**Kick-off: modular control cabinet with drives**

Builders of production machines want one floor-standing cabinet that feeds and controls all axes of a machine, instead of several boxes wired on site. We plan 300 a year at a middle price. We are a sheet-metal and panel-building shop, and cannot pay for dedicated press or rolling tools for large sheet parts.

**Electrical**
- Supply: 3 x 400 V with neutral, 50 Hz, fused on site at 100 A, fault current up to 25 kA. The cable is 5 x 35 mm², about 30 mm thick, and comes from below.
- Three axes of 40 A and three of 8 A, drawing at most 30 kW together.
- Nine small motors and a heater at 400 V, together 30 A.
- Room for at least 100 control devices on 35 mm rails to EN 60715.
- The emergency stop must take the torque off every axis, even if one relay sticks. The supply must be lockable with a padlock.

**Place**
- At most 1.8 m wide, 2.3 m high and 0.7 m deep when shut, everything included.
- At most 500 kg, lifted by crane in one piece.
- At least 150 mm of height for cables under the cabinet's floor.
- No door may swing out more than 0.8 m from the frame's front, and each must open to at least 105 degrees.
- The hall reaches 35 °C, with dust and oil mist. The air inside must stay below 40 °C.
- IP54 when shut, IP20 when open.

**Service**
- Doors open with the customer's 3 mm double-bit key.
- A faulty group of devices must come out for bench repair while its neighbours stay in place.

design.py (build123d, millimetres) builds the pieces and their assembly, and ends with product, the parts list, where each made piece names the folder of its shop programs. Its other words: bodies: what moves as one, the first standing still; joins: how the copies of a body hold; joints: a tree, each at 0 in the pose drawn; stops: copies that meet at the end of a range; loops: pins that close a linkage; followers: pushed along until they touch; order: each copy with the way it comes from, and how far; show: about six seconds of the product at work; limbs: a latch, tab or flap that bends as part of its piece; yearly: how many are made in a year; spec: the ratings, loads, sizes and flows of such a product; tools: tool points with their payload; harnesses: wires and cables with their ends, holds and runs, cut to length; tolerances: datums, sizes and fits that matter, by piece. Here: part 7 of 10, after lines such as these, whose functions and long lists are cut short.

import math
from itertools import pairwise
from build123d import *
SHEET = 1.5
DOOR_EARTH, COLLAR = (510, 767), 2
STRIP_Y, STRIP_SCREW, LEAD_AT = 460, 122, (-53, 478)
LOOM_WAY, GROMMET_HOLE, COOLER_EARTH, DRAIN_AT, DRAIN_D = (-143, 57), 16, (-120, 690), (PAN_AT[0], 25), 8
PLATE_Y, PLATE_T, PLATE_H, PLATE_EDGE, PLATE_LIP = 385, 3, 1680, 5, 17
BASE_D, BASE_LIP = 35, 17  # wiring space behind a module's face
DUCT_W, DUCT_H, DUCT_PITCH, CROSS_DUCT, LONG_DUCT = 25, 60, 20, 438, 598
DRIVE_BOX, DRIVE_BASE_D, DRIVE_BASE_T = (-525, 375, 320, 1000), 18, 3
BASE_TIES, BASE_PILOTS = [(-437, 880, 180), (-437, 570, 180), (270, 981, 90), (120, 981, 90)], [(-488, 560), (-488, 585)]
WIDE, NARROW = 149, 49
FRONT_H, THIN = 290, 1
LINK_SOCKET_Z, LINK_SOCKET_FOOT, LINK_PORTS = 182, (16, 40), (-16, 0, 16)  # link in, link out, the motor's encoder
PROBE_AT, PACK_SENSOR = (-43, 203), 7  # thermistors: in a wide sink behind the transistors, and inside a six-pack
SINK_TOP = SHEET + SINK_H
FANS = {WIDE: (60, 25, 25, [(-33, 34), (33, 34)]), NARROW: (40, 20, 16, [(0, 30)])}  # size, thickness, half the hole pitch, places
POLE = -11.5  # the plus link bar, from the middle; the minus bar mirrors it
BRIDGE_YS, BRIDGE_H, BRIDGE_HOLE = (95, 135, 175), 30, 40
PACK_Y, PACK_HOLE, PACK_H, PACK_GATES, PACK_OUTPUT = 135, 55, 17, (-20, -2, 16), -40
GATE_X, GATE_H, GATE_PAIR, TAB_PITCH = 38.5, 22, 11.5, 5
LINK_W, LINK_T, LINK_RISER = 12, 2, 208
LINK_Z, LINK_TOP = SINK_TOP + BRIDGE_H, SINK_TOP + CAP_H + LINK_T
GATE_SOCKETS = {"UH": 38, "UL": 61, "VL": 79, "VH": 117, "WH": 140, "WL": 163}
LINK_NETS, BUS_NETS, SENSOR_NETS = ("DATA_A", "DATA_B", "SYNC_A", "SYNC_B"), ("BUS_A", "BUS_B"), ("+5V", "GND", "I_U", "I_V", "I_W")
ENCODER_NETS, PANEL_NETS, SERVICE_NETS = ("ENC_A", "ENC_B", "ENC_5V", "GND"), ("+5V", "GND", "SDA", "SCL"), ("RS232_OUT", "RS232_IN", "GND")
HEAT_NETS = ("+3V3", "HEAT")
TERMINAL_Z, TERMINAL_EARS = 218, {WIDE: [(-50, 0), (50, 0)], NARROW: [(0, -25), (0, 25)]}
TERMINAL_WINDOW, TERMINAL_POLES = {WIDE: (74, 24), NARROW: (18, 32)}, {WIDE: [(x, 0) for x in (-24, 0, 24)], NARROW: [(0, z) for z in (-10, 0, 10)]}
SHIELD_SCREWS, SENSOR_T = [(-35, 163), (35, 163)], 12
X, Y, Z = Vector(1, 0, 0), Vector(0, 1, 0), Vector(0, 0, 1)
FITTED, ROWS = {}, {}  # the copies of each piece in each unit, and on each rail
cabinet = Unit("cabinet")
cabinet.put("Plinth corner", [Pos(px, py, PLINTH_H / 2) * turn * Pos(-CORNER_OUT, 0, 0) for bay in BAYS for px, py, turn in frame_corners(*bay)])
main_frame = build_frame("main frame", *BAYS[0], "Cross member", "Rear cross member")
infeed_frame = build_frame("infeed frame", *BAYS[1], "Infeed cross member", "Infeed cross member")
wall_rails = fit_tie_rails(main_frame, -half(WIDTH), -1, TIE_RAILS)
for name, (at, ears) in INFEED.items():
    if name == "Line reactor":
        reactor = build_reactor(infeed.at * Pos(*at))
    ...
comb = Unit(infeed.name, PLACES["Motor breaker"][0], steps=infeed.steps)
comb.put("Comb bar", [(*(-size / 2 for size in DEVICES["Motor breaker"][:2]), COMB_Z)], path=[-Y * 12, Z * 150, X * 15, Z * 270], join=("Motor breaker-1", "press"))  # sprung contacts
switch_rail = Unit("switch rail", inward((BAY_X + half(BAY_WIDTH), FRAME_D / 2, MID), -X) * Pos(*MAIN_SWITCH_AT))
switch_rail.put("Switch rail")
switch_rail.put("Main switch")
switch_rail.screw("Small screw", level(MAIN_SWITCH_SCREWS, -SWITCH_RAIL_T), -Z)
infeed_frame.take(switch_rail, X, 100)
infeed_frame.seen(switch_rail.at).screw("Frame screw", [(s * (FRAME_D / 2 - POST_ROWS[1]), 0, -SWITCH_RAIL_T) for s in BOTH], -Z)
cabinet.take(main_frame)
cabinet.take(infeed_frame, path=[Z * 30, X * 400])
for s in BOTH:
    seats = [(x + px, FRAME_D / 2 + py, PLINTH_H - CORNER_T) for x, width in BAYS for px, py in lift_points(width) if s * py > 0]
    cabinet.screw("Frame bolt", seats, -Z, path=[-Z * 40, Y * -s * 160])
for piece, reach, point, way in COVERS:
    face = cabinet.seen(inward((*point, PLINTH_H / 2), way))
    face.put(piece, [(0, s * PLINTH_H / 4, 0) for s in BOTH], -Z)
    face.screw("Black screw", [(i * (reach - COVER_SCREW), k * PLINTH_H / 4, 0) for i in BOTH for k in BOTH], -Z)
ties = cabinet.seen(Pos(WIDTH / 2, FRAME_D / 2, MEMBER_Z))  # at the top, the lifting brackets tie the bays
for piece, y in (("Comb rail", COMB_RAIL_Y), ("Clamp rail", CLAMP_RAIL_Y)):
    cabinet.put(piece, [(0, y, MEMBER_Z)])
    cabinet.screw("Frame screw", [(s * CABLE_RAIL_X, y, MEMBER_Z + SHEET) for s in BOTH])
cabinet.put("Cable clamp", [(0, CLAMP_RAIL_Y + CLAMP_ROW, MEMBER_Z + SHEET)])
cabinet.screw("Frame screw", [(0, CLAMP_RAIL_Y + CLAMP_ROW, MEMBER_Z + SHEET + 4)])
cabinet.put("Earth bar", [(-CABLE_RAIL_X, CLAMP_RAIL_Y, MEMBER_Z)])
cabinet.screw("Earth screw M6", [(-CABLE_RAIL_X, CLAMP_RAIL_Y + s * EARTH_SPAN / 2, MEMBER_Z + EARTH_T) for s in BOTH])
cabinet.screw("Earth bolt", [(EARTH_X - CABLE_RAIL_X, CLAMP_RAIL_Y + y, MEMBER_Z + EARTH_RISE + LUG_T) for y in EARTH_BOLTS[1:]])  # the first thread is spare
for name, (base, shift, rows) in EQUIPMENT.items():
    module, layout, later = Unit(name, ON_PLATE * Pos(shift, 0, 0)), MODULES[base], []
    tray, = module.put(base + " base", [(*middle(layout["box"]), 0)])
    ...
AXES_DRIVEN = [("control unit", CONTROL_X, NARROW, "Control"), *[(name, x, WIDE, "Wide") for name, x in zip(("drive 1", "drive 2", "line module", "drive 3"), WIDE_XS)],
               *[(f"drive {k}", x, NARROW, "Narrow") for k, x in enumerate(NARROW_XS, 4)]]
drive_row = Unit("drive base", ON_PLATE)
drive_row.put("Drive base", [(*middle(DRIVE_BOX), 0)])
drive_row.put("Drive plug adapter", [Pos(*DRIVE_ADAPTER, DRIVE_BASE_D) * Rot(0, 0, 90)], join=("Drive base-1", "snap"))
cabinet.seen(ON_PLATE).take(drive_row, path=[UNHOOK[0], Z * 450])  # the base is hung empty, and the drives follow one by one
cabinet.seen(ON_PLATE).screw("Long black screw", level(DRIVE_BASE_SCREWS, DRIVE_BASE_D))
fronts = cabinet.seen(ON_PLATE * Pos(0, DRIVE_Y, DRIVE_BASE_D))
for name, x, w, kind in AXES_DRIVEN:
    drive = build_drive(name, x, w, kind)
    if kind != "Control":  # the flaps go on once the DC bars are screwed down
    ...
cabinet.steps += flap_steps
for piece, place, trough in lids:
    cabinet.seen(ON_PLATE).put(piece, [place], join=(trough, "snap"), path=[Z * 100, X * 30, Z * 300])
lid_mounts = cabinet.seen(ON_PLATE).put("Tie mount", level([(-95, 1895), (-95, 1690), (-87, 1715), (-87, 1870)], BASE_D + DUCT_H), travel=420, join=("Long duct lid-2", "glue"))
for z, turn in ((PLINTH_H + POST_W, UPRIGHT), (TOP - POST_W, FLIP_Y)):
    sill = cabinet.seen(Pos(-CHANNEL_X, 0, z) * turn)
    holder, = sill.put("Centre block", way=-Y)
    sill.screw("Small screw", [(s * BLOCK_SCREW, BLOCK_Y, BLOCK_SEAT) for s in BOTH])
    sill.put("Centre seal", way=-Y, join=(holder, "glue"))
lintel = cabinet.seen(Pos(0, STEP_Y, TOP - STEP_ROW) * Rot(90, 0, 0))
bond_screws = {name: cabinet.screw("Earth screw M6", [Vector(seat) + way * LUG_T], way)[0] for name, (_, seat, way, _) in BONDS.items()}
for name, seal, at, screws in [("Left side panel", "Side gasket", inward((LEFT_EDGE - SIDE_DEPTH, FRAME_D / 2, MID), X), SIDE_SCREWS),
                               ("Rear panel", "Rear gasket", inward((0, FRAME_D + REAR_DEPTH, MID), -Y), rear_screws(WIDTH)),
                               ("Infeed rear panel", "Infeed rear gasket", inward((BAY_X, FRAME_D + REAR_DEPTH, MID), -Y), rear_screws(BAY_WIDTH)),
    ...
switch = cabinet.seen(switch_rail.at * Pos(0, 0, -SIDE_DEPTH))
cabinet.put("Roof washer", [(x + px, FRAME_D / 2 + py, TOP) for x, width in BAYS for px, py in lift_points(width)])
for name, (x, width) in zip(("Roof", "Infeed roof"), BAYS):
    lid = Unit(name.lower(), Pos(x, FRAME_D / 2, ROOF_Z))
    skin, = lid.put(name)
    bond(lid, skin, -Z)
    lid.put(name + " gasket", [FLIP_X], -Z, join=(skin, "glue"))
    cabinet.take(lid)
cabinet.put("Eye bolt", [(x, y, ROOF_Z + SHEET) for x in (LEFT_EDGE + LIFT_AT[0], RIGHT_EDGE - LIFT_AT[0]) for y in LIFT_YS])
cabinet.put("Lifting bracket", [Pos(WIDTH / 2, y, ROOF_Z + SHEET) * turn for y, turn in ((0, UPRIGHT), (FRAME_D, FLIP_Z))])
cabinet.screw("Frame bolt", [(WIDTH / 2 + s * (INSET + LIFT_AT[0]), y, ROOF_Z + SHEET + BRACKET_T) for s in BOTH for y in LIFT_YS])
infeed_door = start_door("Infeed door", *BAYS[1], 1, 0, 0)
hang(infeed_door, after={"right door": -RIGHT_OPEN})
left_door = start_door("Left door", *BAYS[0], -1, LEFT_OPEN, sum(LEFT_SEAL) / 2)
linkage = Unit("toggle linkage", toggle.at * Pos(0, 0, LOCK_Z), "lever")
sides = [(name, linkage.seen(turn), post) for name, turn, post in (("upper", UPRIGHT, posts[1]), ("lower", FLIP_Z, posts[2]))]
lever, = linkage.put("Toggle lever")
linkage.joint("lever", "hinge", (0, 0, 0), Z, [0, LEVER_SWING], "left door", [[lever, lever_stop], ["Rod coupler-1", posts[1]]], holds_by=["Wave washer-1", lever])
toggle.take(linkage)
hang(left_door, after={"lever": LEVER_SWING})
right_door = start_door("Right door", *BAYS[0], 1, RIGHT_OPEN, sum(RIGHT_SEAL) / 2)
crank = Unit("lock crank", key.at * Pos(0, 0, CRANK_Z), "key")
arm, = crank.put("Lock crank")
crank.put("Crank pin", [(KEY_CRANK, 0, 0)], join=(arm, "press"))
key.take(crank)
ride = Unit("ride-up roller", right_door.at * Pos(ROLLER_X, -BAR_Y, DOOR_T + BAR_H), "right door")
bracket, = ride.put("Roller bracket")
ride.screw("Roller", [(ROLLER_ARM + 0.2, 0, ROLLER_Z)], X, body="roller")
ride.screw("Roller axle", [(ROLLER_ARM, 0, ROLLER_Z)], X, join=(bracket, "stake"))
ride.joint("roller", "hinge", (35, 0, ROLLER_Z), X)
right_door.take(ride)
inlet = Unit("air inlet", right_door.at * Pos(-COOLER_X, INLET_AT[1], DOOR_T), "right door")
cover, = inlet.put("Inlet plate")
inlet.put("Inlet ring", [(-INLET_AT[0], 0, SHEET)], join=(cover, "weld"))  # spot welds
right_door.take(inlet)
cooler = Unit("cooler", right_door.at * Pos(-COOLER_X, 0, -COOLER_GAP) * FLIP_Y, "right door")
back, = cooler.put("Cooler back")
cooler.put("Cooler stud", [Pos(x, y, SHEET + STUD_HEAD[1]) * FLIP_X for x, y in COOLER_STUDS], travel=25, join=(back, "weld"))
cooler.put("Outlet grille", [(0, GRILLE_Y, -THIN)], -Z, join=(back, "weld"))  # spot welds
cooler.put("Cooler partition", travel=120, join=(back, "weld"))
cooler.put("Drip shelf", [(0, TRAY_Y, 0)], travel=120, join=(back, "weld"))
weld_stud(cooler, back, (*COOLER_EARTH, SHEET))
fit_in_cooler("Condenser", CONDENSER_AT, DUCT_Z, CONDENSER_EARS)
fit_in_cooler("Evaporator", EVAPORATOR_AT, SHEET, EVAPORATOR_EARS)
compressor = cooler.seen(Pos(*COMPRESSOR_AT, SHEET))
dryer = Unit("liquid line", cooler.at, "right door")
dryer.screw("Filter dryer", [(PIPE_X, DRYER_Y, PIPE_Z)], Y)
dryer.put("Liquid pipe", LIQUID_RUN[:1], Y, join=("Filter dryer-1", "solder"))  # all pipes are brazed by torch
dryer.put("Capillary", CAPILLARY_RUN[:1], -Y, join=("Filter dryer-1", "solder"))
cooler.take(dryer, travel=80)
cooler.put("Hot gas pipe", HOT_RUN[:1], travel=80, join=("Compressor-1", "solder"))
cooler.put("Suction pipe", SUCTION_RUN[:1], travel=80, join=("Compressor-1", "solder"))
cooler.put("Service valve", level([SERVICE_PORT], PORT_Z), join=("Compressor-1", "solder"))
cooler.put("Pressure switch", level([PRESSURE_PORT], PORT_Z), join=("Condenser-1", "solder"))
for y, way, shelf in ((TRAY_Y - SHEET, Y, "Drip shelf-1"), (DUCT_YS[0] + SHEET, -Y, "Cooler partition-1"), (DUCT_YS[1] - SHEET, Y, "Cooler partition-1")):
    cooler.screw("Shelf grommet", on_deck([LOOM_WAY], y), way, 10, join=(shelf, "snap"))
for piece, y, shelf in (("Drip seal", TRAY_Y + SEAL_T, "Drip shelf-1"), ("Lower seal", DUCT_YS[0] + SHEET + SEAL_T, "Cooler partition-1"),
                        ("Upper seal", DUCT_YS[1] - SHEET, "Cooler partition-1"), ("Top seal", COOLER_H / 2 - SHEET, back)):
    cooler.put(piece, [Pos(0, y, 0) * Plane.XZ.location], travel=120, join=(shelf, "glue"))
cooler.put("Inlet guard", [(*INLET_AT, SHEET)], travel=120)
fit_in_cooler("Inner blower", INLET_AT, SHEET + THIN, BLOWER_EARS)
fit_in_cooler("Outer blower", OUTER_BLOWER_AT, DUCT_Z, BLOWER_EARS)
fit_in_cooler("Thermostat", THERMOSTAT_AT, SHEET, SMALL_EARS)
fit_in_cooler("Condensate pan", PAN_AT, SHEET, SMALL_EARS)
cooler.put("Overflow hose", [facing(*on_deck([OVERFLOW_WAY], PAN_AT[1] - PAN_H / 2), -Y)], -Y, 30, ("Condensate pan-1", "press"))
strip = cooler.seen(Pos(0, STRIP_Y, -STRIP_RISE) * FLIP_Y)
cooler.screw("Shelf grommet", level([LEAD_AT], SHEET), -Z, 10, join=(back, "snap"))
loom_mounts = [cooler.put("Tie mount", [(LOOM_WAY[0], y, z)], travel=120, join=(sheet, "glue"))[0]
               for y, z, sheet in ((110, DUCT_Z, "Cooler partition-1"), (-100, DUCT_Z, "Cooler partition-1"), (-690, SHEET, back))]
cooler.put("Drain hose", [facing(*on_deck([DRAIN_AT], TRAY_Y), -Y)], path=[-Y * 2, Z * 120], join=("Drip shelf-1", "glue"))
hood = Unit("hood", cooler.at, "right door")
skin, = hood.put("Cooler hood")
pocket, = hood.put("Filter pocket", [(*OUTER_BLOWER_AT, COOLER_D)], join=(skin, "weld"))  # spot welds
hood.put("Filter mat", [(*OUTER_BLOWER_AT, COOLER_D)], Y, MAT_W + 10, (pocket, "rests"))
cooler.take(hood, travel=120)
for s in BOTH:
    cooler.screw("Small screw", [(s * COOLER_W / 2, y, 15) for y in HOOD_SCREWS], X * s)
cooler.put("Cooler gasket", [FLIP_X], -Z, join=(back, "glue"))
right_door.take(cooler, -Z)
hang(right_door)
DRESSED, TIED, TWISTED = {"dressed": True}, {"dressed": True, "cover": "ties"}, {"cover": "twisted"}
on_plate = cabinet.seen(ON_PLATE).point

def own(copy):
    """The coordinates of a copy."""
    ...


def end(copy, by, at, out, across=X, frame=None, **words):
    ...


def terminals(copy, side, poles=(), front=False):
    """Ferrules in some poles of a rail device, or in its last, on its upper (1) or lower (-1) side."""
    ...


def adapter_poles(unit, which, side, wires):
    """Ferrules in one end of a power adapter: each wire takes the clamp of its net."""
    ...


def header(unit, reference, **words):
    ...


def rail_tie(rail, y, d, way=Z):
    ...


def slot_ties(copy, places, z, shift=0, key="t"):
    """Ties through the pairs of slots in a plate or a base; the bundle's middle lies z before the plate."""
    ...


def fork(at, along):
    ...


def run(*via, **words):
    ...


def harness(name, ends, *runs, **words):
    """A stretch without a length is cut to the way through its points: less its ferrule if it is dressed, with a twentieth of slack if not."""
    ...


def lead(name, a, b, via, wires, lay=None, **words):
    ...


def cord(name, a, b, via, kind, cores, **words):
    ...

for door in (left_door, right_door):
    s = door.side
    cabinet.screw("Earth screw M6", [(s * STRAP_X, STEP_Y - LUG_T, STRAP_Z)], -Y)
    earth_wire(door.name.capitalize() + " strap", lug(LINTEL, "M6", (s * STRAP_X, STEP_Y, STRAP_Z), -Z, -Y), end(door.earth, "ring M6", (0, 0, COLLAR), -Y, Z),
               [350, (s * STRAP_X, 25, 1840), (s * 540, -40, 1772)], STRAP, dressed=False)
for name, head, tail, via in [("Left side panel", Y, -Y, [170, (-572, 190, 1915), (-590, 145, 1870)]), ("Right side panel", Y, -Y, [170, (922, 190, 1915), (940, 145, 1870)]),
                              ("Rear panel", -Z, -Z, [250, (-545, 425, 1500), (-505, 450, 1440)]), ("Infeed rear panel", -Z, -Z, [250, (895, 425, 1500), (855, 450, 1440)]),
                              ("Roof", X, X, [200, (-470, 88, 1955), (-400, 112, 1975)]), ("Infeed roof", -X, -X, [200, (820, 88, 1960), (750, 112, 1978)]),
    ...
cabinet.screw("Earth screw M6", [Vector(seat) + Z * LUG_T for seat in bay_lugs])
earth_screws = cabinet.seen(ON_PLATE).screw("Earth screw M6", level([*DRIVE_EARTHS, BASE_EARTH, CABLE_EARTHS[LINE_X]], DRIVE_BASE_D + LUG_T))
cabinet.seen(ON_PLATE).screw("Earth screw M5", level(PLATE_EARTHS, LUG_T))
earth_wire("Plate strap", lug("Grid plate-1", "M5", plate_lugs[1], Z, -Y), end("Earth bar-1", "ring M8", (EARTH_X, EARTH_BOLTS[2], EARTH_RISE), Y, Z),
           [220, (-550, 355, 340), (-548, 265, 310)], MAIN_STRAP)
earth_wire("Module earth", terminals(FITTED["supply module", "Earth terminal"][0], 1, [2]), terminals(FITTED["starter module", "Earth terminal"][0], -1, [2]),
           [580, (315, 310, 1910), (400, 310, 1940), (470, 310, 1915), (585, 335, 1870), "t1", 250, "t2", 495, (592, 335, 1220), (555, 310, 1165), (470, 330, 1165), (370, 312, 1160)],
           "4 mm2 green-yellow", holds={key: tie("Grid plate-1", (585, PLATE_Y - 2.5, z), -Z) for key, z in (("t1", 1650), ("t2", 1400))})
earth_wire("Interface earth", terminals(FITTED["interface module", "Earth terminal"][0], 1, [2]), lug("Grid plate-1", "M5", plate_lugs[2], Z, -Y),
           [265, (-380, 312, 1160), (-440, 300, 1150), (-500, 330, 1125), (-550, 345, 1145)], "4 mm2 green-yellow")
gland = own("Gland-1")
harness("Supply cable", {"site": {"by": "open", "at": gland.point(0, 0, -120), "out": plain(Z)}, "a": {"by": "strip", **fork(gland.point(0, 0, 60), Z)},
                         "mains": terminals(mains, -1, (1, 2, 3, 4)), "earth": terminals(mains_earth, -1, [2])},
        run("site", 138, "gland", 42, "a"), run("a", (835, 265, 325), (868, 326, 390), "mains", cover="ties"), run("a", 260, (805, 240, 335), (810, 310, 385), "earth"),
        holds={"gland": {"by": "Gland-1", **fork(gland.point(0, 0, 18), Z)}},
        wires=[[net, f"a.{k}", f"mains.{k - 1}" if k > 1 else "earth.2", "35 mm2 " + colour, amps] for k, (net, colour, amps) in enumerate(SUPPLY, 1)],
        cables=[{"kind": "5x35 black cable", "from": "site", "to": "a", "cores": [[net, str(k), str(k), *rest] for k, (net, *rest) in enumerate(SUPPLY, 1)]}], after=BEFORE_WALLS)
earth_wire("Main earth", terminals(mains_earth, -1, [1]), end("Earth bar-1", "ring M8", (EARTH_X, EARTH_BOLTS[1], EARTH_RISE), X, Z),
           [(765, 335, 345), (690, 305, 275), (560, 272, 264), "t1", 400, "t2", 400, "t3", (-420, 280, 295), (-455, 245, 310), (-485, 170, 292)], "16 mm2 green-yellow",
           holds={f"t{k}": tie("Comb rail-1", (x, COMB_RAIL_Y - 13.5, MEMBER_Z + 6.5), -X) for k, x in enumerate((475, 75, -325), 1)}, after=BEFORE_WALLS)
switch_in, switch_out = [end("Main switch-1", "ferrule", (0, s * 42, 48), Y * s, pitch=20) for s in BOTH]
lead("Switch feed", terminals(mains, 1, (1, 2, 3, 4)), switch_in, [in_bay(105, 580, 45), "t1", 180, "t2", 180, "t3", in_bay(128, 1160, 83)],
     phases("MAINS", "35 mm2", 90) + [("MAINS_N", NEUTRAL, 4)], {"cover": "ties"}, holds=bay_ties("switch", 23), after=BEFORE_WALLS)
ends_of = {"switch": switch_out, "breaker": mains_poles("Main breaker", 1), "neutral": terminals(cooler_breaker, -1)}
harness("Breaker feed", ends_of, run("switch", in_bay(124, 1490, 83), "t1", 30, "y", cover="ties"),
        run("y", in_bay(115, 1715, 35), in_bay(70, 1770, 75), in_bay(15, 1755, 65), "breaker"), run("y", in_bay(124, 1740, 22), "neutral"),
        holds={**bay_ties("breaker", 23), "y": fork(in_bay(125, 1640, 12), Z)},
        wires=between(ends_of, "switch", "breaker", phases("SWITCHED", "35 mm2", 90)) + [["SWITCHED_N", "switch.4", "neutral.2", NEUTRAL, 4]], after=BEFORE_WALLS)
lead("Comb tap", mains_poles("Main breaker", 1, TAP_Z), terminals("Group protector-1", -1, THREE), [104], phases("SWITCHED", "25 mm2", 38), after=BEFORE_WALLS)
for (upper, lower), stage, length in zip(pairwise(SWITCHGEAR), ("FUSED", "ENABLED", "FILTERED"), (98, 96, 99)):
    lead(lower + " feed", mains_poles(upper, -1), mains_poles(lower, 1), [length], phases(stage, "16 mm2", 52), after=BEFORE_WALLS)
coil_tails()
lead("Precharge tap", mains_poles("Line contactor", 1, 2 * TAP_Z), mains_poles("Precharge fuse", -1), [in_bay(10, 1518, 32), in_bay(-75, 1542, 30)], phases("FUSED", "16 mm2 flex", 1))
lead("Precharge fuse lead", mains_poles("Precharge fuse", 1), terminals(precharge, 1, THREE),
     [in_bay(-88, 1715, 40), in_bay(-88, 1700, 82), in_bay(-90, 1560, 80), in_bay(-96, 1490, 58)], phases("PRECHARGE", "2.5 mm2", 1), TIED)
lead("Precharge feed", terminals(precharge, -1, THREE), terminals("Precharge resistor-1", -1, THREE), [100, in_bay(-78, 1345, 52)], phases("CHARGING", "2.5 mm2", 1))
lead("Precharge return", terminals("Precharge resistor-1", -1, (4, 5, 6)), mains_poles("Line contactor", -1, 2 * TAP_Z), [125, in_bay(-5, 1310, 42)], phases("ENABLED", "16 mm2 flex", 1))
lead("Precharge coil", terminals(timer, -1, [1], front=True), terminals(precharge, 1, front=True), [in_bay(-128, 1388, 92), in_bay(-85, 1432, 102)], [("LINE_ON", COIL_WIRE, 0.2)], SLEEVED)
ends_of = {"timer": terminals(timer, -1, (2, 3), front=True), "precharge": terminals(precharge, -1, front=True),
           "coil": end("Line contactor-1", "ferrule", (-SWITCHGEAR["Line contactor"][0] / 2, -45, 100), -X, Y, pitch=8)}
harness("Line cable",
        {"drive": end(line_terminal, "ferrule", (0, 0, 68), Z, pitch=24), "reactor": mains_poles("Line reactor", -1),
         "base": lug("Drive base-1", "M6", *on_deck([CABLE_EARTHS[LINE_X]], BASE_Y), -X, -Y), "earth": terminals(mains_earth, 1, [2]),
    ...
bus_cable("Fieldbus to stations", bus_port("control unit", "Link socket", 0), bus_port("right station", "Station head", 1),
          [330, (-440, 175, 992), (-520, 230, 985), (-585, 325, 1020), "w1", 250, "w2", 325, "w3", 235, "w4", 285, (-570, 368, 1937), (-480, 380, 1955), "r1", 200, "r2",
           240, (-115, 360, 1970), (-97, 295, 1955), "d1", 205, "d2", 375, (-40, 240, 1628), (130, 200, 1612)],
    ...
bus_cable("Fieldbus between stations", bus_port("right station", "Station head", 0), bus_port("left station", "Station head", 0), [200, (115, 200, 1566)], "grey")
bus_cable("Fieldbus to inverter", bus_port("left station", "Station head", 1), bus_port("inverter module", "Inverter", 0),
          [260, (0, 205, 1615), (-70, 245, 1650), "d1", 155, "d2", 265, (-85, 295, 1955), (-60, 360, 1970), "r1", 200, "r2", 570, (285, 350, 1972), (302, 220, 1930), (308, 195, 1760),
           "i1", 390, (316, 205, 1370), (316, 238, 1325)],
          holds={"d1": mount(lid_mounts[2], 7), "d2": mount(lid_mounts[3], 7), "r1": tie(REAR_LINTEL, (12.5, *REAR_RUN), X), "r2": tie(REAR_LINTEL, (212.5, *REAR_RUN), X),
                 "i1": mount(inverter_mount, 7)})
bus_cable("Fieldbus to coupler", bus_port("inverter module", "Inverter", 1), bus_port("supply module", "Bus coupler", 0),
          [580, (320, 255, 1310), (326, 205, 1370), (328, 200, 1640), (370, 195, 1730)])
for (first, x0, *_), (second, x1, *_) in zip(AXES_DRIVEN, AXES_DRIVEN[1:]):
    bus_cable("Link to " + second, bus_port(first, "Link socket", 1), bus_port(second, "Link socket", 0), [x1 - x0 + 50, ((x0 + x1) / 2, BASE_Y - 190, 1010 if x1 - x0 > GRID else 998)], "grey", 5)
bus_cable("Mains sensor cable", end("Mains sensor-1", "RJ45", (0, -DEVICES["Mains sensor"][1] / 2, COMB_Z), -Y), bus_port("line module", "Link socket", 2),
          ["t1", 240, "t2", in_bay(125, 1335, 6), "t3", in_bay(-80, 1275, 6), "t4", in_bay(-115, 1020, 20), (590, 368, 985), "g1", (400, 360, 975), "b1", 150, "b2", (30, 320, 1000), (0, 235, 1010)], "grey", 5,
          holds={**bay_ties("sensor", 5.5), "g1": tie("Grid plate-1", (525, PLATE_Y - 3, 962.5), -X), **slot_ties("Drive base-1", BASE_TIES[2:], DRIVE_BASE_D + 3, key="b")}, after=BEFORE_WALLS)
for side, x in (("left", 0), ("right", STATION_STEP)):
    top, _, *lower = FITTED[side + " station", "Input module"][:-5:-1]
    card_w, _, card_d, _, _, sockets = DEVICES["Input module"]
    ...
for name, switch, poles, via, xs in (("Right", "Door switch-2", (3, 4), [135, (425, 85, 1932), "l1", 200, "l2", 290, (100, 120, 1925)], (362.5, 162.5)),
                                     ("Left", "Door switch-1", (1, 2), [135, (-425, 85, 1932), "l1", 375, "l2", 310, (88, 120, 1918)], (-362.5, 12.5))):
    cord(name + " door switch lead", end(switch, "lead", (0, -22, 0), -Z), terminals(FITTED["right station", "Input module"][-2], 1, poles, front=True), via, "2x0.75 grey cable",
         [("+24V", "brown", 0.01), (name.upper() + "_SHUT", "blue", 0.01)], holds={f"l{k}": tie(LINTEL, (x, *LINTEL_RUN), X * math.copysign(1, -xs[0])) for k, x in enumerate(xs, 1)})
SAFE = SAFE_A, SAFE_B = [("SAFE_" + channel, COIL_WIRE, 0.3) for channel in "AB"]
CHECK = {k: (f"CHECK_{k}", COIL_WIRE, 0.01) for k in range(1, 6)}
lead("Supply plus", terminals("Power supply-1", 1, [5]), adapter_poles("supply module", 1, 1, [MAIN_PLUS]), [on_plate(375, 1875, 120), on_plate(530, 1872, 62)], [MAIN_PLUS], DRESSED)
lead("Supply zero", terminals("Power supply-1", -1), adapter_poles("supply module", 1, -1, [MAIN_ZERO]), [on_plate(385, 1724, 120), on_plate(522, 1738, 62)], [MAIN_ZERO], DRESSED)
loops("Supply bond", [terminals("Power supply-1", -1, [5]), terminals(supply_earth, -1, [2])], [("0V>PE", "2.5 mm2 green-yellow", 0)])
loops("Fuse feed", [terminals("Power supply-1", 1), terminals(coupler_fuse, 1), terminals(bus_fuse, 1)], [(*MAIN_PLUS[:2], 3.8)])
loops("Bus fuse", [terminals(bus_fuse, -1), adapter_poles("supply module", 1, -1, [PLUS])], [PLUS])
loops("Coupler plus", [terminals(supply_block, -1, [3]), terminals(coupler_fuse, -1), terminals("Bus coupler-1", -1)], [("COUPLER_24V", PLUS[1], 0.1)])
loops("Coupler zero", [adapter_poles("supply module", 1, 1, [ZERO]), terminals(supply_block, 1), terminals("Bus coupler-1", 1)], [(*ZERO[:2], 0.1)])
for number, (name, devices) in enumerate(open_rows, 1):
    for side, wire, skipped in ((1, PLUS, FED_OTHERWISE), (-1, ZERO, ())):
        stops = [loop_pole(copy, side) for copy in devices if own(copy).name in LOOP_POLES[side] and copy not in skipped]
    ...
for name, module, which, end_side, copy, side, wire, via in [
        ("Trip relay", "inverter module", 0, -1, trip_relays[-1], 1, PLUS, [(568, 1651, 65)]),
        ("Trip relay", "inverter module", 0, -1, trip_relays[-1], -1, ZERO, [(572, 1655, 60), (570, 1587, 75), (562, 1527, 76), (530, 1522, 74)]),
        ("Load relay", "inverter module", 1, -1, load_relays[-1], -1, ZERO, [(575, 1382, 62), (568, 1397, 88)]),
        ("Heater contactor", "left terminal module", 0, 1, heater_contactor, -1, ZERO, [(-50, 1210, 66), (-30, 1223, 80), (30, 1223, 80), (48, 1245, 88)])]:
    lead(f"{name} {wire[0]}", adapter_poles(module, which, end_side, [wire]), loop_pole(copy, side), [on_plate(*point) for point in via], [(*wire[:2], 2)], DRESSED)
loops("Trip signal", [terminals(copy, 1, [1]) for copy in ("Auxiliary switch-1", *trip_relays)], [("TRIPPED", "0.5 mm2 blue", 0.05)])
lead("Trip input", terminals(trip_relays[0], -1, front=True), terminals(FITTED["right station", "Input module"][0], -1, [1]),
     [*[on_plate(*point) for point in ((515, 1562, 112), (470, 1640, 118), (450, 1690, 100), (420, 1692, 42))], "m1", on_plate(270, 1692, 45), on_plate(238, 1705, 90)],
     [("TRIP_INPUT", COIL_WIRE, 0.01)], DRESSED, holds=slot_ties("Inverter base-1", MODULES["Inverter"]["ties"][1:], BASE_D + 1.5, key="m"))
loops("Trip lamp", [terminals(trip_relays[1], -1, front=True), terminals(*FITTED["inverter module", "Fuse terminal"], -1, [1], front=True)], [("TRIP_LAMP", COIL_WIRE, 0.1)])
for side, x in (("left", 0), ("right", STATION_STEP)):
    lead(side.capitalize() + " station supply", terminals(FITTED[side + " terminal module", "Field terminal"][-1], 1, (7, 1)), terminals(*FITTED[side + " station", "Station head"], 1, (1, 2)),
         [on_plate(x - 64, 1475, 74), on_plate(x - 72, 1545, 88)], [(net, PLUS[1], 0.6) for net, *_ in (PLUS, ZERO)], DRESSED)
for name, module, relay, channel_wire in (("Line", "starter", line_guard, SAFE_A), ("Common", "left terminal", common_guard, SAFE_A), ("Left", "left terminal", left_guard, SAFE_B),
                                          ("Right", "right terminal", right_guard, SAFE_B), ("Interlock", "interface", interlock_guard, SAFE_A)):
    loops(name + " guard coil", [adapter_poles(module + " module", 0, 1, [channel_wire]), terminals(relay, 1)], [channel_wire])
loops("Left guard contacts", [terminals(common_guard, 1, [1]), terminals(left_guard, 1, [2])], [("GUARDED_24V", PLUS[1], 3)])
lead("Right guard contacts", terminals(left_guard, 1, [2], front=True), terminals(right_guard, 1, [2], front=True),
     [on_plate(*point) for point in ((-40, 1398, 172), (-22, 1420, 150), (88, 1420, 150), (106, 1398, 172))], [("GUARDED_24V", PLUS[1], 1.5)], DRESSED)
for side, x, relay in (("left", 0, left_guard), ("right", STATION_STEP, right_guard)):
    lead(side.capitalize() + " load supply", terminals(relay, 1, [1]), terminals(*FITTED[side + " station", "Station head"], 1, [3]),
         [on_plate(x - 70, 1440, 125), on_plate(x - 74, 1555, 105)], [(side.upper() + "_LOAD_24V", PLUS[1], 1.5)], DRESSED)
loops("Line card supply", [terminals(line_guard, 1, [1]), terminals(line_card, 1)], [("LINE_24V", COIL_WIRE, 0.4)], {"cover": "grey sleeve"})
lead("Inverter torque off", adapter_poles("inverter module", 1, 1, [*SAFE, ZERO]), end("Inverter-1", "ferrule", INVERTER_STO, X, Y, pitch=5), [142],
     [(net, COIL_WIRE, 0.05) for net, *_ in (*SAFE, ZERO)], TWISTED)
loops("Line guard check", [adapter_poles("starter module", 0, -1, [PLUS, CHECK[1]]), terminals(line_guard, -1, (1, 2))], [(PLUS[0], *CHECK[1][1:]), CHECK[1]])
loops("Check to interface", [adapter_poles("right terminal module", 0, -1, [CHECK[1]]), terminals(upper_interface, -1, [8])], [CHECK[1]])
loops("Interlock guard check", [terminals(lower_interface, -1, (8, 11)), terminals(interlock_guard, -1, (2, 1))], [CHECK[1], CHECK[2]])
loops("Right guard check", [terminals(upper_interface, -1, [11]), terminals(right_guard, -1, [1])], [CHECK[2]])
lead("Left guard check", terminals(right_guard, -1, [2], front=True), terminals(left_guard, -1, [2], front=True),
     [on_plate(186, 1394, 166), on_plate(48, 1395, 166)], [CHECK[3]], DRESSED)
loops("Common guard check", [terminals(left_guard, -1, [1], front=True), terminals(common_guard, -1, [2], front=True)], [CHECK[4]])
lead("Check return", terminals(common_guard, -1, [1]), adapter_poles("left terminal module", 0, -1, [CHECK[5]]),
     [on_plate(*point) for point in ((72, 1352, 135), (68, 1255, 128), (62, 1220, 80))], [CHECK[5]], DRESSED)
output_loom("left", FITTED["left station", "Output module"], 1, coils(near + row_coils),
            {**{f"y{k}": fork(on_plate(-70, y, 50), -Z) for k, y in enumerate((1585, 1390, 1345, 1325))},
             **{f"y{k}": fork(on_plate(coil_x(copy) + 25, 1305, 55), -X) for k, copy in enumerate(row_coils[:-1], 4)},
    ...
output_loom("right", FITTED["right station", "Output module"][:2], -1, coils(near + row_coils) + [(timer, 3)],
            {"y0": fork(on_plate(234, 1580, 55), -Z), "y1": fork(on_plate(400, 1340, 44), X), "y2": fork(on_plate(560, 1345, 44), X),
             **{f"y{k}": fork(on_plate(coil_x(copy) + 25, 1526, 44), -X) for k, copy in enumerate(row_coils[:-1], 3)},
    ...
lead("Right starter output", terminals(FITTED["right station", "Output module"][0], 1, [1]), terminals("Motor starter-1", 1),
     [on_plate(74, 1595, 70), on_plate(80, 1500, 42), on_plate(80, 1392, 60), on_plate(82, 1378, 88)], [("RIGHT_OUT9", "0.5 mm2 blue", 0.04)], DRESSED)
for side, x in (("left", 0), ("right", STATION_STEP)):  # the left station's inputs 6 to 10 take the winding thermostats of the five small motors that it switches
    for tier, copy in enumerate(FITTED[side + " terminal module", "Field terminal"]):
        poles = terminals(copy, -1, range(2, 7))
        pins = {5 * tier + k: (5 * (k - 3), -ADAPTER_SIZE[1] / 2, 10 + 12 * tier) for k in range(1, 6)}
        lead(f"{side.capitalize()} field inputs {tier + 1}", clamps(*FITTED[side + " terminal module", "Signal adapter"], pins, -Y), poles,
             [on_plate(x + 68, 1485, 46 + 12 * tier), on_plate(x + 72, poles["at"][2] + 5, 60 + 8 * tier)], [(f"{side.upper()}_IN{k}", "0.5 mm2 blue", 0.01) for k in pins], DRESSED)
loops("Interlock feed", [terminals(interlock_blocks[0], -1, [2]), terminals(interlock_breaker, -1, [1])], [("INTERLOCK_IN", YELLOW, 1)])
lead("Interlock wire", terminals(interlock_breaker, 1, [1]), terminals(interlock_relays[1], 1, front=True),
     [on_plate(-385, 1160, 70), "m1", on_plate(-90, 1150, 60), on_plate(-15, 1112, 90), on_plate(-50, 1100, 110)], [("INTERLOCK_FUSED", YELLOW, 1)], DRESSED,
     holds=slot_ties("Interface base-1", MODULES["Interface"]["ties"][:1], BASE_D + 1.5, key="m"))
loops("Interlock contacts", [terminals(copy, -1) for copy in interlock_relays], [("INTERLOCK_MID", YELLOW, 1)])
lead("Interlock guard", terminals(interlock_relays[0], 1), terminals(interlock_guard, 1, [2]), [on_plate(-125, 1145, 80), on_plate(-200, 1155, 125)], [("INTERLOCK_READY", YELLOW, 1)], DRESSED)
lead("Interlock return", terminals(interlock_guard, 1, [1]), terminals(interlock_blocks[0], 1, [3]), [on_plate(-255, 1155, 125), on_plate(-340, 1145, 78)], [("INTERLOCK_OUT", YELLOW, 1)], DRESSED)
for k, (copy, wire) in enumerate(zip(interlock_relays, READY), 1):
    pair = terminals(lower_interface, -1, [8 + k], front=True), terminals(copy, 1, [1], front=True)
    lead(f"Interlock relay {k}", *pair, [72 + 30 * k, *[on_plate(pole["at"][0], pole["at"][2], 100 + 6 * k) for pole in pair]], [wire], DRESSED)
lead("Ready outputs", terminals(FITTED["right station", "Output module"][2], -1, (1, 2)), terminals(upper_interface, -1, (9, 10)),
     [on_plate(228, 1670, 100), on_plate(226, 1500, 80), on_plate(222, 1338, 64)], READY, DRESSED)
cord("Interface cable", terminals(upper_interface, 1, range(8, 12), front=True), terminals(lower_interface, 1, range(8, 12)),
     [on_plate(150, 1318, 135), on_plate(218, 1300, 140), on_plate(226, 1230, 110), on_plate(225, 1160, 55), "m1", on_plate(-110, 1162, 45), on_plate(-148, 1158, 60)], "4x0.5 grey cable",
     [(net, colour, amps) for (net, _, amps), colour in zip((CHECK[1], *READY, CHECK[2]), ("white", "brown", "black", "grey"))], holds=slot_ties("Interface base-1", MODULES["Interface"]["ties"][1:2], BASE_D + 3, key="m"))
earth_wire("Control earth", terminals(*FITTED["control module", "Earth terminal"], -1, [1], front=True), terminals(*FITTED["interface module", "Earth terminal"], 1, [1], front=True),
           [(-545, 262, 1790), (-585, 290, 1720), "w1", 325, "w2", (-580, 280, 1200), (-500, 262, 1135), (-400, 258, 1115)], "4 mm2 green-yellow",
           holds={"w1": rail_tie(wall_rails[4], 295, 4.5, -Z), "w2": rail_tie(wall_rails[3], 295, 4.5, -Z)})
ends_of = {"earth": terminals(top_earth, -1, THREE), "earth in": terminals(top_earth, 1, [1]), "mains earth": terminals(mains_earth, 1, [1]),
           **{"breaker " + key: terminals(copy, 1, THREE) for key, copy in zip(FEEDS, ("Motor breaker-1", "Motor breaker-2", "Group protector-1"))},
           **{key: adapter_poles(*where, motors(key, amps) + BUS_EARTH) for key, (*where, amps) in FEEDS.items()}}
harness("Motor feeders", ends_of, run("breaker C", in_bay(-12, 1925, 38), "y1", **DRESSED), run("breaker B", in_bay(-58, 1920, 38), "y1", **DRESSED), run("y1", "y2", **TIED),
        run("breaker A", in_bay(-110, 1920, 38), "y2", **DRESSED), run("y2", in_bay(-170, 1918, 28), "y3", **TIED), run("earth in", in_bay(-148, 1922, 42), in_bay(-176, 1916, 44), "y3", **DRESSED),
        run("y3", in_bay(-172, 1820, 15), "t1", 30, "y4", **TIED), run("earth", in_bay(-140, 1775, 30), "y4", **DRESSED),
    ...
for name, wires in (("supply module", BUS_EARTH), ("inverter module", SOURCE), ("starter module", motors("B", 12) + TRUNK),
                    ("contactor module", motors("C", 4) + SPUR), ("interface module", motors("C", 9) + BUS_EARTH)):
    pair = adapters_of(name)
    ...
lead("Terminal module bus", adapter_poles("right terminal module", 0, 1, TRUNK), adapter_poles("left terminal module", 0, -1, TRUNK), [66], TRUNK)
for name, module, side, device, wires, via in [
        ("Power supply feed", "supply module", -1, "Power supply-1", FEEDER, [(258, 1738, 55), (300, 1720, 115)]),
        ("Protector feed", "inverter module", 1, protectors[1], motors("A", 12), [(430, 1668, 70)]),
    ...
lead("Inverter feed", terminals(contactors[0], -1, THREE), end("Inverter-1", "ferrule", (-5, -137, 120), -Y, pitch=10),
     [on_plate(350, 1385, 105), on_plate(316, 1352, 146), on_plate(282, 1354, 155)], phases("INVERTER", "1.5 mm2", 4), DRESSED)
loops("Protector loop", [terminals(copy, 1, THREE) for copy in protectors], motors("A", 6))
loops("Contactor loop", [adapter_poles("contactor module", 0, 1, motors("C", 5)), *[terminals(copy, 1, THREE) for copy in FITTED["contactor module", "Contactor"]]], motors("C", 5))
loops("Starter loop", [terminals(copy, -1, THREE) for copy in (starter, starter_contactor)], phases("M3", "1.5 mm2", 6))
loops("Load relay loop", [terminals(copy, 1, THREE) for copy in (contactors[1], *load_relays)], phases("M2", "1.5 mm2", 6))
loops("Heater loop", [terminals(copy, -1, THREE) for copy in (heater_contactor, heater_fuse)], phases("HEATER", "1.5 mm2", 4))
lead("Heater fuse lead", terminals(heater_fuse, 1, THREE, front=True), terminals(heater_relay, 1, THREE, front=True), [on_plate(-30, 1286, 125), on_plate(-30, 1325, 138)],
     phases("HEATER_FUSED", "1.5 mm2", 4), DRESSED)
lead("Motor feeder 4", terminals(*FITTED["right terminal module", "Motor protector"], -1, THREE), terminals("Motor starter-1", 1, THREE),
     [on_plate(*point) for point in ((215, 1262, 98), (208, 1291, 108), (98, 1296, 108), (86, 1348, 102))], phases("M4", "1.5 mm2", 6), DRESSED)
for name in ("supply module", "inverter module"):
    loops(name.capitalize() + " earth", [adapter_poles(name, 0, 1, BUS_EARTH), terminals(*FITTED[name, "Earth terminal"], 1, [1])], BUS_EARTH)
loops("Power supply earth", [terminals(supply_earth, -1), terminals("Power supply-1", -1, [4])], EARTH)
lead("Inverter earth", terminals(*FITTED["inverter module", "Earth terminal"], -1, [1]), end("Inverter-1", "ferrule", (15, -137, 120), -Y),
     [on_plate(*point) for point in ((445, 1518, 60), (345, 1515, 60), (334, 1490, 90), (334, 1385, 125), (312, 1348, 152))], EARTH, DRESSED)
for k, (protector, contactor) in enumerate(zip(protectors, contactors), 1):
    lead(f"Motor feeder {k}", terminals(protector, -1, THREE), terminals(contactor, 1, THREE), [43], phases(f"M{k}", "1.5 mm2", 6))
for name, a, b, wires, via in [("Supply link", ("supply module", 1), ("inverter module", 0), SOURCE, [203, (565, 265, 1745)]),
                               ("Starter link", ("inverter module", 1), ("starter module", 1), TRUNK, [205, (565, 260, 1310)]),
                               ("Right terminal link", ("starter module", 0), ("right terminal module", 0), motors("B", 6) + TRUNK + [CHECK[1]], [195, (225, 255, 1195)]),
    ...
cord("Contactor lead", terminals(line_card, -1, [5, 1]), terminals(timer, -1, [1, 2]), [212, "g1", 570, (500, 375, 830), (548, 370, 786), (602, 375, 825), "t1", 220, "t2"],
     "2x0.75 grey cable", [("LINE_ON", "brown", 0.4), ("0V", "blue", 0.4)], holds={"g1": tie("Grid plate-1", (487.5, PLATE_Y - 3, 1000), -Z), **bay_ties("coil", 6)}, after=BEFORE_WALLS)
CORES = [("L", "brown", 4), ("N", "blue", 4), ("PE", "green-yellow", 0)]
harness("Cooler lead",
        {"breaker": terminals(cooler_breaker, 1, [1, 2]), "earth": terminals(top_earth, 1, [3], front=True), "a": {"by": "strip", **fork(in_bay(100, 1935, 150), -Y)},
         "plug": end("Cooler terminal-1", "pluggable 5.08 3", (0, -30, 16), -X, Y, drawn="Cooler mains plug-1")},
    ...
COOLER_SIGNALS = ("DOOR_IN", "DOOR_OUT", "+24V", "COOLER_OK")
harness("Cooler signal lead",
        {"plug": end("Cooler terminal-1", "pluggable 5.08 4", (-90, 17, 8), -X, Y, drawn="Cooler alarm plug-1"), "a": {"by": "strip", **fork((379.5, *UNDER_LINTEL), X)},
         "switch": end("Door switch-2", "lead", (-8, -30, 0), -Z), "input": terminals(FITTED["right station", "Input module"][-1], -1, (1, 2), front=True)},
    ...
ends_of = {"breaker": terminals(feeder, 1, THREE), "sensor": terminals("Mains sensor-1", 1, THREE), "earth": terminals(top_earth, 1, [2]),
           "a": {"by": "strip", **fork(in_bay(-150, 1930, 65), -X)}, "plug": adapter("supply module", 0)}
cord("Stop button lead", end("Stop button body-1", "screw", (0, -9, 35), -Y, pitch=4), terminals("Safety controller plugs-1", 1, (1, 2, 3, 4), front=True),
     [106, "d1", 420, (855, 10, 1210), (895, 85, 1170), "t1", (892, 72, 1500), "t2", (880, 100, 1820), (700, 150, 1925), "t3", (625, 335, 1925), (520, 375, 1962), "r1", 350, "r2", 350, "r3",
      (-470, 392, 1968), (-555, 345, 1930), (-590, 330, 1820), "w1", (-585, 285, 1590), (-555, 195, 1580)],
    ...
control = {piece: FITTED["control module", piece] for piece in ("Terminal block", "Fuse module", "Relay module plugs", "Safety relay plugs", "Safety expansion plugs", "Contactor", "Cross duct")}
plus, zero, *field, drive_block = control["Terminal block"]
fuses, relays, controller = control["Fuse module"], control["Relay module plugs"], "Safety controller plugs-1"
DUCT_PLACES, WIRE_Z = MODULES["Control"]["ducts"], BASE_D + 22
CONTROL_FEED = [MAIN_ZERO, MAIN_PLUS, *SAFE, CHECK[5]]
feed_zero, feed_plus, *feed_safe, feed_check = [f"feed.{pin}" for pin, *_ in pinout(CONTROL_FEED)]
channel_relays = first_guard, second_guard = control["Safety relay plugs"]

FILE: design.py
# Each net with its size, its amps and the poles that it is looped through: device, side, pole
CONTROL_NETS = [("MAIN_24V", 2.5, 11.2, [feed_plus, *[(fuse, 1, 1) for fuse in reversed(fuses)]]),
                ("0V", 2.5, 11.2, [feed_zero, *[(fuse, 1, 2) for fuse in reversed(fuses)]]),
                ("0V", 2.5, 9.2, [(fuses[0], 1, 2), (zero, -1, 4)]),
                ("0V", 1.5, 5.7, [(zero, -1, 4), (drive_block, 1, 2)]),
                ("0V", 0.5, 0.2, [(fuses[3], -1, 2), (first_guard, -1, 4), (second_guard, -1, 4)]),
                ("0V", 0.5, 2, [(fuses[0], -1, 2), *[(relay, -1, 3) for relay in reversed(relays)], (controller, -1, 3), *[(coil, -1, 4) for coil in control["Contactor"]]]),
                ("PLC_24V", 0.5, 3, [(fuses[0], -1, 1), (controller, -1, 2)]),
                ("DRIVE_24V", 1.5, 4.3, [(fuses[1], -1, 1), (drive_block, 1, 1)]),
                ("RELAY_24V", 0.5, 2, [(fuses[2], -1, 1), *[(relay, 1, 2) for relay in relays]]),
                ("FIELD_24V", 0.5, 2, [(fuses[3], -1, 1), (plus, -1, 3)]),
                *[("STO_" + name, 0.5, 0.7, [(controller, -1, 9 + k), (drive_block, 1, 3 + k)]) for k, name in enumerate("AB")],
                *[(f"GUARD_{k + 1}", 0.5, 0.1, [(controller, -1, 15 + k), (relay, 1, 4)]) for k, relay in enumerate((first_guard, second_guard))],
                ("GUARD_24V", 0.5, 0.6, [(fuses[3], -1, 3), (first_guard, 1, 2), (second_guard, 1, 2)]),
                *[(net, 0.5, amps, [feed, (relay, 1, 1), (controller, -1, 18 + k)])  # switched in turn and read back, which shows a cross fault
                  for k, ((net, _, amps), feed, relay) in enumerate(zip(SAFE, feed_safe, channel_relays))],
                (CHECK[5][0], 0.5, 0.01, [feed_check, (controller, -1, 20)]),
                ("TEST_C", 0.5, 0.01, [(controller, -1, 13), (first_guard, -1, 1)]),  # through both relays' NC contacts: a welded relay bars the restart
                ("FEEDBACK_MID", 0.5, 0.01, [(first_guard, -1, 2), (second_guard, -1, 1)]),
                ("FEEDBACK", 0.5, 0.01, [(second_guard, -1, 2), (controller, -1, 14)]),
                ("RESET", 0.5, 0.01, [(field[2], -1, 4), (controller, -1, 17)]),
                *[(f"RELEASE_{k + 1}", 0.5, 0.1, [(controller, -1, 21 + k), *[(relay, -1, 2) for relay in relays[4 * k:4 * k + 4]]]) for k in (0, 1)],
                *[(f"FIELD_{k + 1}", 0.5, 0.25, [(relay, 1, 3), (field[k // 3], -1, 2 + k % 3)]) for k, relay in enumerate(relays)],
                *[(f"COIL_{k + 1}", 0.5, 0.2, [(control["Safety expansion plugs"][k // 3], -1, 1 + k % 3), (coil, 1, 4)]) for k, coil in enumerate(control["Contactor"])],
                ("FIELD_24V", 0.5, 1.5, [(plus, -1, 3), *[(contact, 1, 3) for contact in control["Contactor"]]]),
                *[(f"VALVE_{k + 1}", 0.5, 0.25, [(contact, -1, 3), (field[k // 2], -1, 1 + 4 * (k % 2))]) for k, contact in enumerate(control["Contactor"])]]


def control_loom():
    def branch(copy, side, pole):
        return f"{copy.replace(' plugs', '')} {'upper' if side > 0 else 'lower'}" + f" {pole // 6 + 1}" * (copy == controller)

    poles, forks, runs, holds = {}, {}, [], {}
    for pole in sorted({pole for *_, way in CONTROL_NETS for pole in way if isinstance(pole, tuple)}):
        poles.setdefault(branch(*pole), []).append(pole)
    ends = {key: terminals(*group[0][:2], [pole for *_, pole in group], front=key.startswith("Fuse")) for key, group in poles.items()}
    for key, terminal in ends.items():
        (x, depth, y), side = terminal["at"], poles[key][0][1]
        number = min((1, 2, 3, 4), key=lambda k: abs(DUCT_PLACES[k][1] - y))
        middle_x, duct_y = DUCT_PLACES[number][:2]
        slot, wall = middle_x + DUCT_PITCH * round((x - middle_x) / DUCT_PITCH), duct_y - side * DUCT_W / 2
        drop = [on_plate((x + slot) / 2, wall - side * 6, BASE_D + DUCT_H - 5)] * (PLATE_Y - depth > BASE_D + DUCT_H)
        crest = [on_plate(x, y + side * 8, PLATE_Y - depth + 20)] * bool(terminal["out"][1])
        forks.setdefault(number, {}).setdefault(slot - DUCT_PITCH / 2, []).append([key, *crest, *drop, on_plate(slot, wall, WIRE_Z + 14)])
    (left, *_), (right, *_) = DUCT_PLACES[5:]
    doors = {number: DUCT_PLACES[5][1] + DUCT_PITCH * round((DUCT_PLACES[number][1] - DUCT_PLACES[5][1]) / DUCT_PITCH) for number in forks}
    ends["feed"] = adapter_poles("contactor module", 1, 1, CONTROL_FEED)
    holds.update({name: fork(on_plate(left, y, WIRE_Z), Z) for name, y in (("upper", doors[2] - DUCT_PITCH), ("lower", doors[3] + DUCT_PITCH))})
    runs.append(run("upper", doors[2] - doors[3] - 2 * DUCT_PITCH, "lower", **{"in": "Long duct-1"}))
    forks[1][max(forks[1])].append(["feed", *[on_plate(*point, WIRE_Z) for point in ((right, 1325), (right, doors[1] - 12), (right - 14, doors[1]))], 612])
    for number, branches in forks.items():
        xs, y = sorted(branches), DUCT_PLACES[number][1]
        if len(branches[xs[-1]]) == 1:
            last = xs.pop()
            branches[xs[-1]].append([*branches[last][0], on_plate(last, y, WIRE_Z)])
        names = [f"fork {number}{chr(97 + k)}" for k in range(len(xs))]
        holds.update({name: fork(on_plate(x, y, WIRE_Z), X) for name, x in zip(names, xs)})
        trunk, turn = ("upper", -12) if number < 3 else ("lower", 12)
        runs.append(run(trunk, on_plate(left, doors[number] + turn, WIRE_Z), on_plate(left + 13, doors[number], WIRE_Z), names[0]))
        runs += [run(a, x1 - x0, b, **{"in": control["Cross duct"][number]}) for (a, x0), (b, x1) in pairwise(zip(names, xs))]
        runs += [run(name, *reversed(way)) for name, x in zip(names, xs) for way in branches[x]]
    pins = [(net, size, amps, [pole if isinstance(pole, str) else f"{branch(*pole)}.{pole[2]}" for pole in way]) for net, size, amps, way in CONTROL_NETS]
    harness("Control loom", ends, *runs, holds=holds, after="Long black screw-1",
            wires=[[net, a, b, f"{size} mm2 blue", amps] for net, size, amps, way in pins for a, b in pairwise(way)])


control_loom()

# ---- 24 V and both torque-off channels: down the left wall to the drive row's adapter, and on from drive to drive
DRIVE_CORES = [("DRIVE_24V", "brown", 4.3), ("0V", "blue", 5.7), ("STO_A", "black", 0.7), ("STO_B", "grey", 0.7)]
adapter_in, adapter_out = [end("Drive plug adapter-1", "ferrule", (14, y, 15), X, Y, pitch=5) for y in (-26, 12)]
cord("Drive supply", terminals(drive_block, -1, (1, 2, 3, 4), front=True), adapter_in,
     [(-535, 252, 1495), (-580, 285, 1420), "w1", 250, "w2", (-570, 305, 1005), (-490, 290, 975), (-442, 335, 945), "m1", 310, "m2", 112], "4x0.75 grey cable", DRIVE_CORES,
     holds={"w1": rail_tie(wall_rails[3], 320, 6.5, -Z), "w2": rail_tie(wall_rails[2], 320, 6.5, -Z), **slot_ties("Drive base-1", BASE_TIES[:2], DRIVE_BASE_D + 3.5, key="m")})
ends_of = {"adapter": adapter_out, **{name: header(name, "J1", keyed="all alike") for name, *_ in AXES_DRIVEN}}
BOARD_NETS, LONG_JUMPER = ("+24V", "GND", "STO_A", "STO_B"), {"drive 4": [195, (256, 195, 462), (294, 195, 462)]}
harness("Drive supply chain", ends_of, run("adapter", 235, (-478, 330, 492), (-450, 275, 482), (-420, 218, 487), "control unit"),
        *[run(a, *LONG_JUMPER.get(a, [round(x1 - w1 / 2 - x0 + w0 / 2) + 45]), b) for (a, x0, w0, _), (b, x1, w1, _) in pairwise(AXES_DRIVEN)],
        cables=[{"kind": f"4x0.75 {'grey' if a in LONG_JUMPER else 'black'} cable", "from": a, "to": b,
                 "cores": [[f"{feed}>{net}" if a == "adapter" and feed != net else net, str(k), str(k), *rest] for k, ((feed, *rest), net) in enumerate(zip(DRIVE_CORES, BOARD_NETS), 1)]}
                for a, b in pairwise(ends_of)], after="Bus end cover-1")


# ---- inside the drives
def signals(nets, size="AWG26 PTFE", amps=0.05):
    return [(net, f"{size} {colour}", amps) for net, colour in zip(nets, ("red", "black", "white", "yellow", "green", "blue", "brown", "grey"))]


def wire_drive(name, w, size):
    frame, title = own(*FITTED[name, size + " chassis"]), name.capitalize()
    (sensor,), (socket,), (terminal,) = [FITTED[name, piece] for piece in (size + " current sensor", "Link socket", "Power terminal" if w == WIDE else "Motor plug")]
    switches, plug_x = FITTED[name, "IGBT module"] if w == WIDE else FITTED[name, "IGBT pack"] * 3, 17.5 - w / 2

    def to_board(what, reference, far, length, points, wires, lay=None, **words):
        lead(f"{title} {what}", header(name, reference, **words), far, [length, *[frame.point(*point) for point in points]], wires, lay, after=terminal)

    for number, (gate, y) in enumerate(GATE_SOCKETS.items(), 7):
        k, s = "UVW".index(gate[0]), -1 if gate[1] == "H" else 1
        tabs = (-POLE - GATE_X, BRIDGE_YS[k] + s * GATE_PAIR, SINK_TOP + GATE_H) if w == WIDE else (s * GATE_PAIR, PACK_Y + PACK_GATES[k], SINK_TOP + PACK_H)
        bow = (plug_x + 13, (y + tabs[1]) / 2, 116)
        to_board("gate " + gate, f"J{number}", end(switches[k], "spade 2.8", tabs, Z, Y if w == WIDE else X, frame, pitch=TAB_PITCH),
                 round(math.dist((plug_x, y, 121), bow) + math.dist(bow, tabs)) + 6, [bow], signals(("E_" + gate, "G_" + gate), "AWG24 PTFE", 0.1), TWISTED, keyed="by length")
    to_board("link sense", "J6", end(*FITTED[name + " plus link bar", "Plus link bar" if w == WIDE else "Short plus link bar"], "ring M5", (POLE, BRIDGE_YS[2], LINK_Z + LINK_T), Y, Z, frame),
             *((68, [(-22, 198, 108)]) if w == WIDE else (62, [(10, 194, 110), (-4, 200, 98)])), [("DC+", "AWG22 PTFE red", 0.01)])
    for k, (fan, (x, z)) in enumerate(zip(FITTED[name, size + " fan"], FANS[w][3])):
        root = (x + 8, 12, z + FANS[w][0] / 2)
        to_board(f"fan {k + 1}", f"J{4 + k}", end(fan, "lead", root, Z, frame=frame), round(1.1 * math.dist(root, (plug_x, 12, 130 + 11 * k))) + 4, [], signals(("VIN", "FAN"), amps=0.33 if w == WIDE else 0.08), keyed="both alike")
    probe = end(*FITTED[name, "Sink probe"], "lead", (0, 0, 8), Z) if w == WIDE else end(switches[0], "spade 2.8", (0, PACK_SENSOR, PACK_H), Z, pitch=TAB_PITCH)
    to_board("thermistor", "J13", probe, *((142, [(-40, 195, 125), (-32, 158, 175)]) if w == WIDE else (108, [(12, 146, 125), (17, 150, 172)])), signals(HEAT_NETS), TWISTED, keyed="by length")
    to_board("sensor lead", "J3", end(sensor, "lead", (-36 if w == WIDE else 8, THIN + SENSOR_T, TERMINAL_Z + 12), Y, frame=frame), 42 if w == WIDE else 38, [], signals(SENSOR_NETS))
    way = [(-38, 270, 230), (-38, 325, 205), (-10, 358, LINK_SOCKET_Z)] if w == WIDE else [(6, 248, 228), (0, 275, 214), (0, 320, 213), (0, 358, LINK_SOCKET_Z + 6)]
    to_board("link lead", "J2", end(socket, "lead", (0, 0, -THIN), -Z), 186 if w == WIDE else 172, way, signals(LINK_NETS + ENCODER_NETS), TWISTED)
    eyes = [end(terminal, "screw", (x, -5, TERMINAL_Z + z), Y, frame=frame) for x, z in TERMINAL_POLES[w]]
    if w == WIDE:
        for k, (net, y) in enumerate(zip("UVW", BRIDGE_YS)):
            x = TERMINAL_POLES[w][2 - k][0]
            way = [(66, y, 118), (62, y - 2, 165), ((x + 62) / 2, y - 22, 205), (x, 42 + 15 * k, TERMINAL_Z)]
            lead(f"{title} phase {net}", end(switches[k], "ring M5", (-3 * POLE, y, LINK_Z), X, Z, frame), eyes[2 - k], [211 + 48 * k, *[frame.point(*point) for point in way]],
                 [(net, "16 mm2 flex black", 52)], DRESSED, after=terminal)
    else:
        harness(title + " phases", {"pack": end(switches[0], "spade 4.8", (0, PACK_OUTPUT, PACK_H), Z, pitch=10), **dict(zip("UVW", eyes))},
                run("pack", 105, frame.point(15, 92, 125), "y"), *[run("y", frame.point(0, 28, TERMINAL_Z + z), net) for net, (_, z) in zip("UVW", TERMINAL_POLES[w])],
                holds={"y": fork(frame.point(12, 70, 185), frame.way((Z - Y).normalized()))},
                wires=[[net, f"pack.{k}", net + ".1", "1.5 mm2 flex black", 9] for k, net in enumerate("UVW", 1)], after=terminal)


for name, _, w, size in AXES_DRIVEN[1:]:
    wire_drive(name, w, size)
for piece, reference, nets, length in (("Link socket", "J2", LINK_NETS + BUS_NETS, 100), ("Operator panel", "J3", PANEL_NETS, 65), ("Service socket", "J4", SERVICE_NETS, 70)):
    lead(f"Control unit {piece.lower()} lead", header("control unit", reference), end(*FITTED["control unit", piece], "lead", (0, 0, -THIN), -Z), [length], signals(nets), TWISTED,
         after="Service socket-1")

# ---- inside the cooler: the controller heats the pan all the time; while the door is shut it runs the inner blower, and switches compressor and outer blower
BEFORE_HOOD = "Drain hose-1"
ends_of = {"strip": end("Cooler terminal-1", "lead", (-LEAD_AT[0], LEAD_AT[1] - STRIP_Y, 0), -Z), "mains": end("Thermostat-1", "ferrule", (-22, -25, 20), -Y, pitch=5),
           "earth": end(*FITTED["cooler", "Earth stud"], "ring M6", (*COOLER_EARTH, SHEET + COLLAR), -Y, Z, cooler, fitted_in_place=True)}
harness("Cooler feed", ends_of, run("strip", cooler.point(-56, 490, 16), cooler.point(-90, 540, 20), "y"), run("y", "mains"), run("y", 84, "earth"),
        holds={"y": fork(cooler.point(-105, 600, 20), cooler.way(Y))},
        wires=[[net, f"strip.{k}", pin, "1 mm2 " + colour, amps] for k, (pin, (net, colour, amps)) in enumerate(zip(("mains.1", "mains.2", "earth.1"), CORES), 1)]
        + [["PE", "earth.1", "mains.3", "1 mm2 green-yellow"]] + [[net, f"strip.{k}", f"mains.{k}", "0.5 mm2 600 V orange", 0.1] for k, net in enumerate(COOLER_SIGNALS, 4)], after=BEFORE_HOOD)


def mains_pair(load, amps):
    return [(f"{load}_{net}", "0.75 mm2 " + colour, amps) for net, colour, _ in CORES[:2]]


inner_blower, outer_blower = [end(name + " blower-1", "lead", (-109, 8, 4), Z) for name in ("Inner", "Outer")]
lead("Inner blower lead", end("Thermostat-1", "ferrule", (-15, -25, 35), -Y, pitch=5), inner_blower, [cooler.point(-80, 650, 30)], mains_pair("INNER", 0.3), after=BEFORE_HOOD)
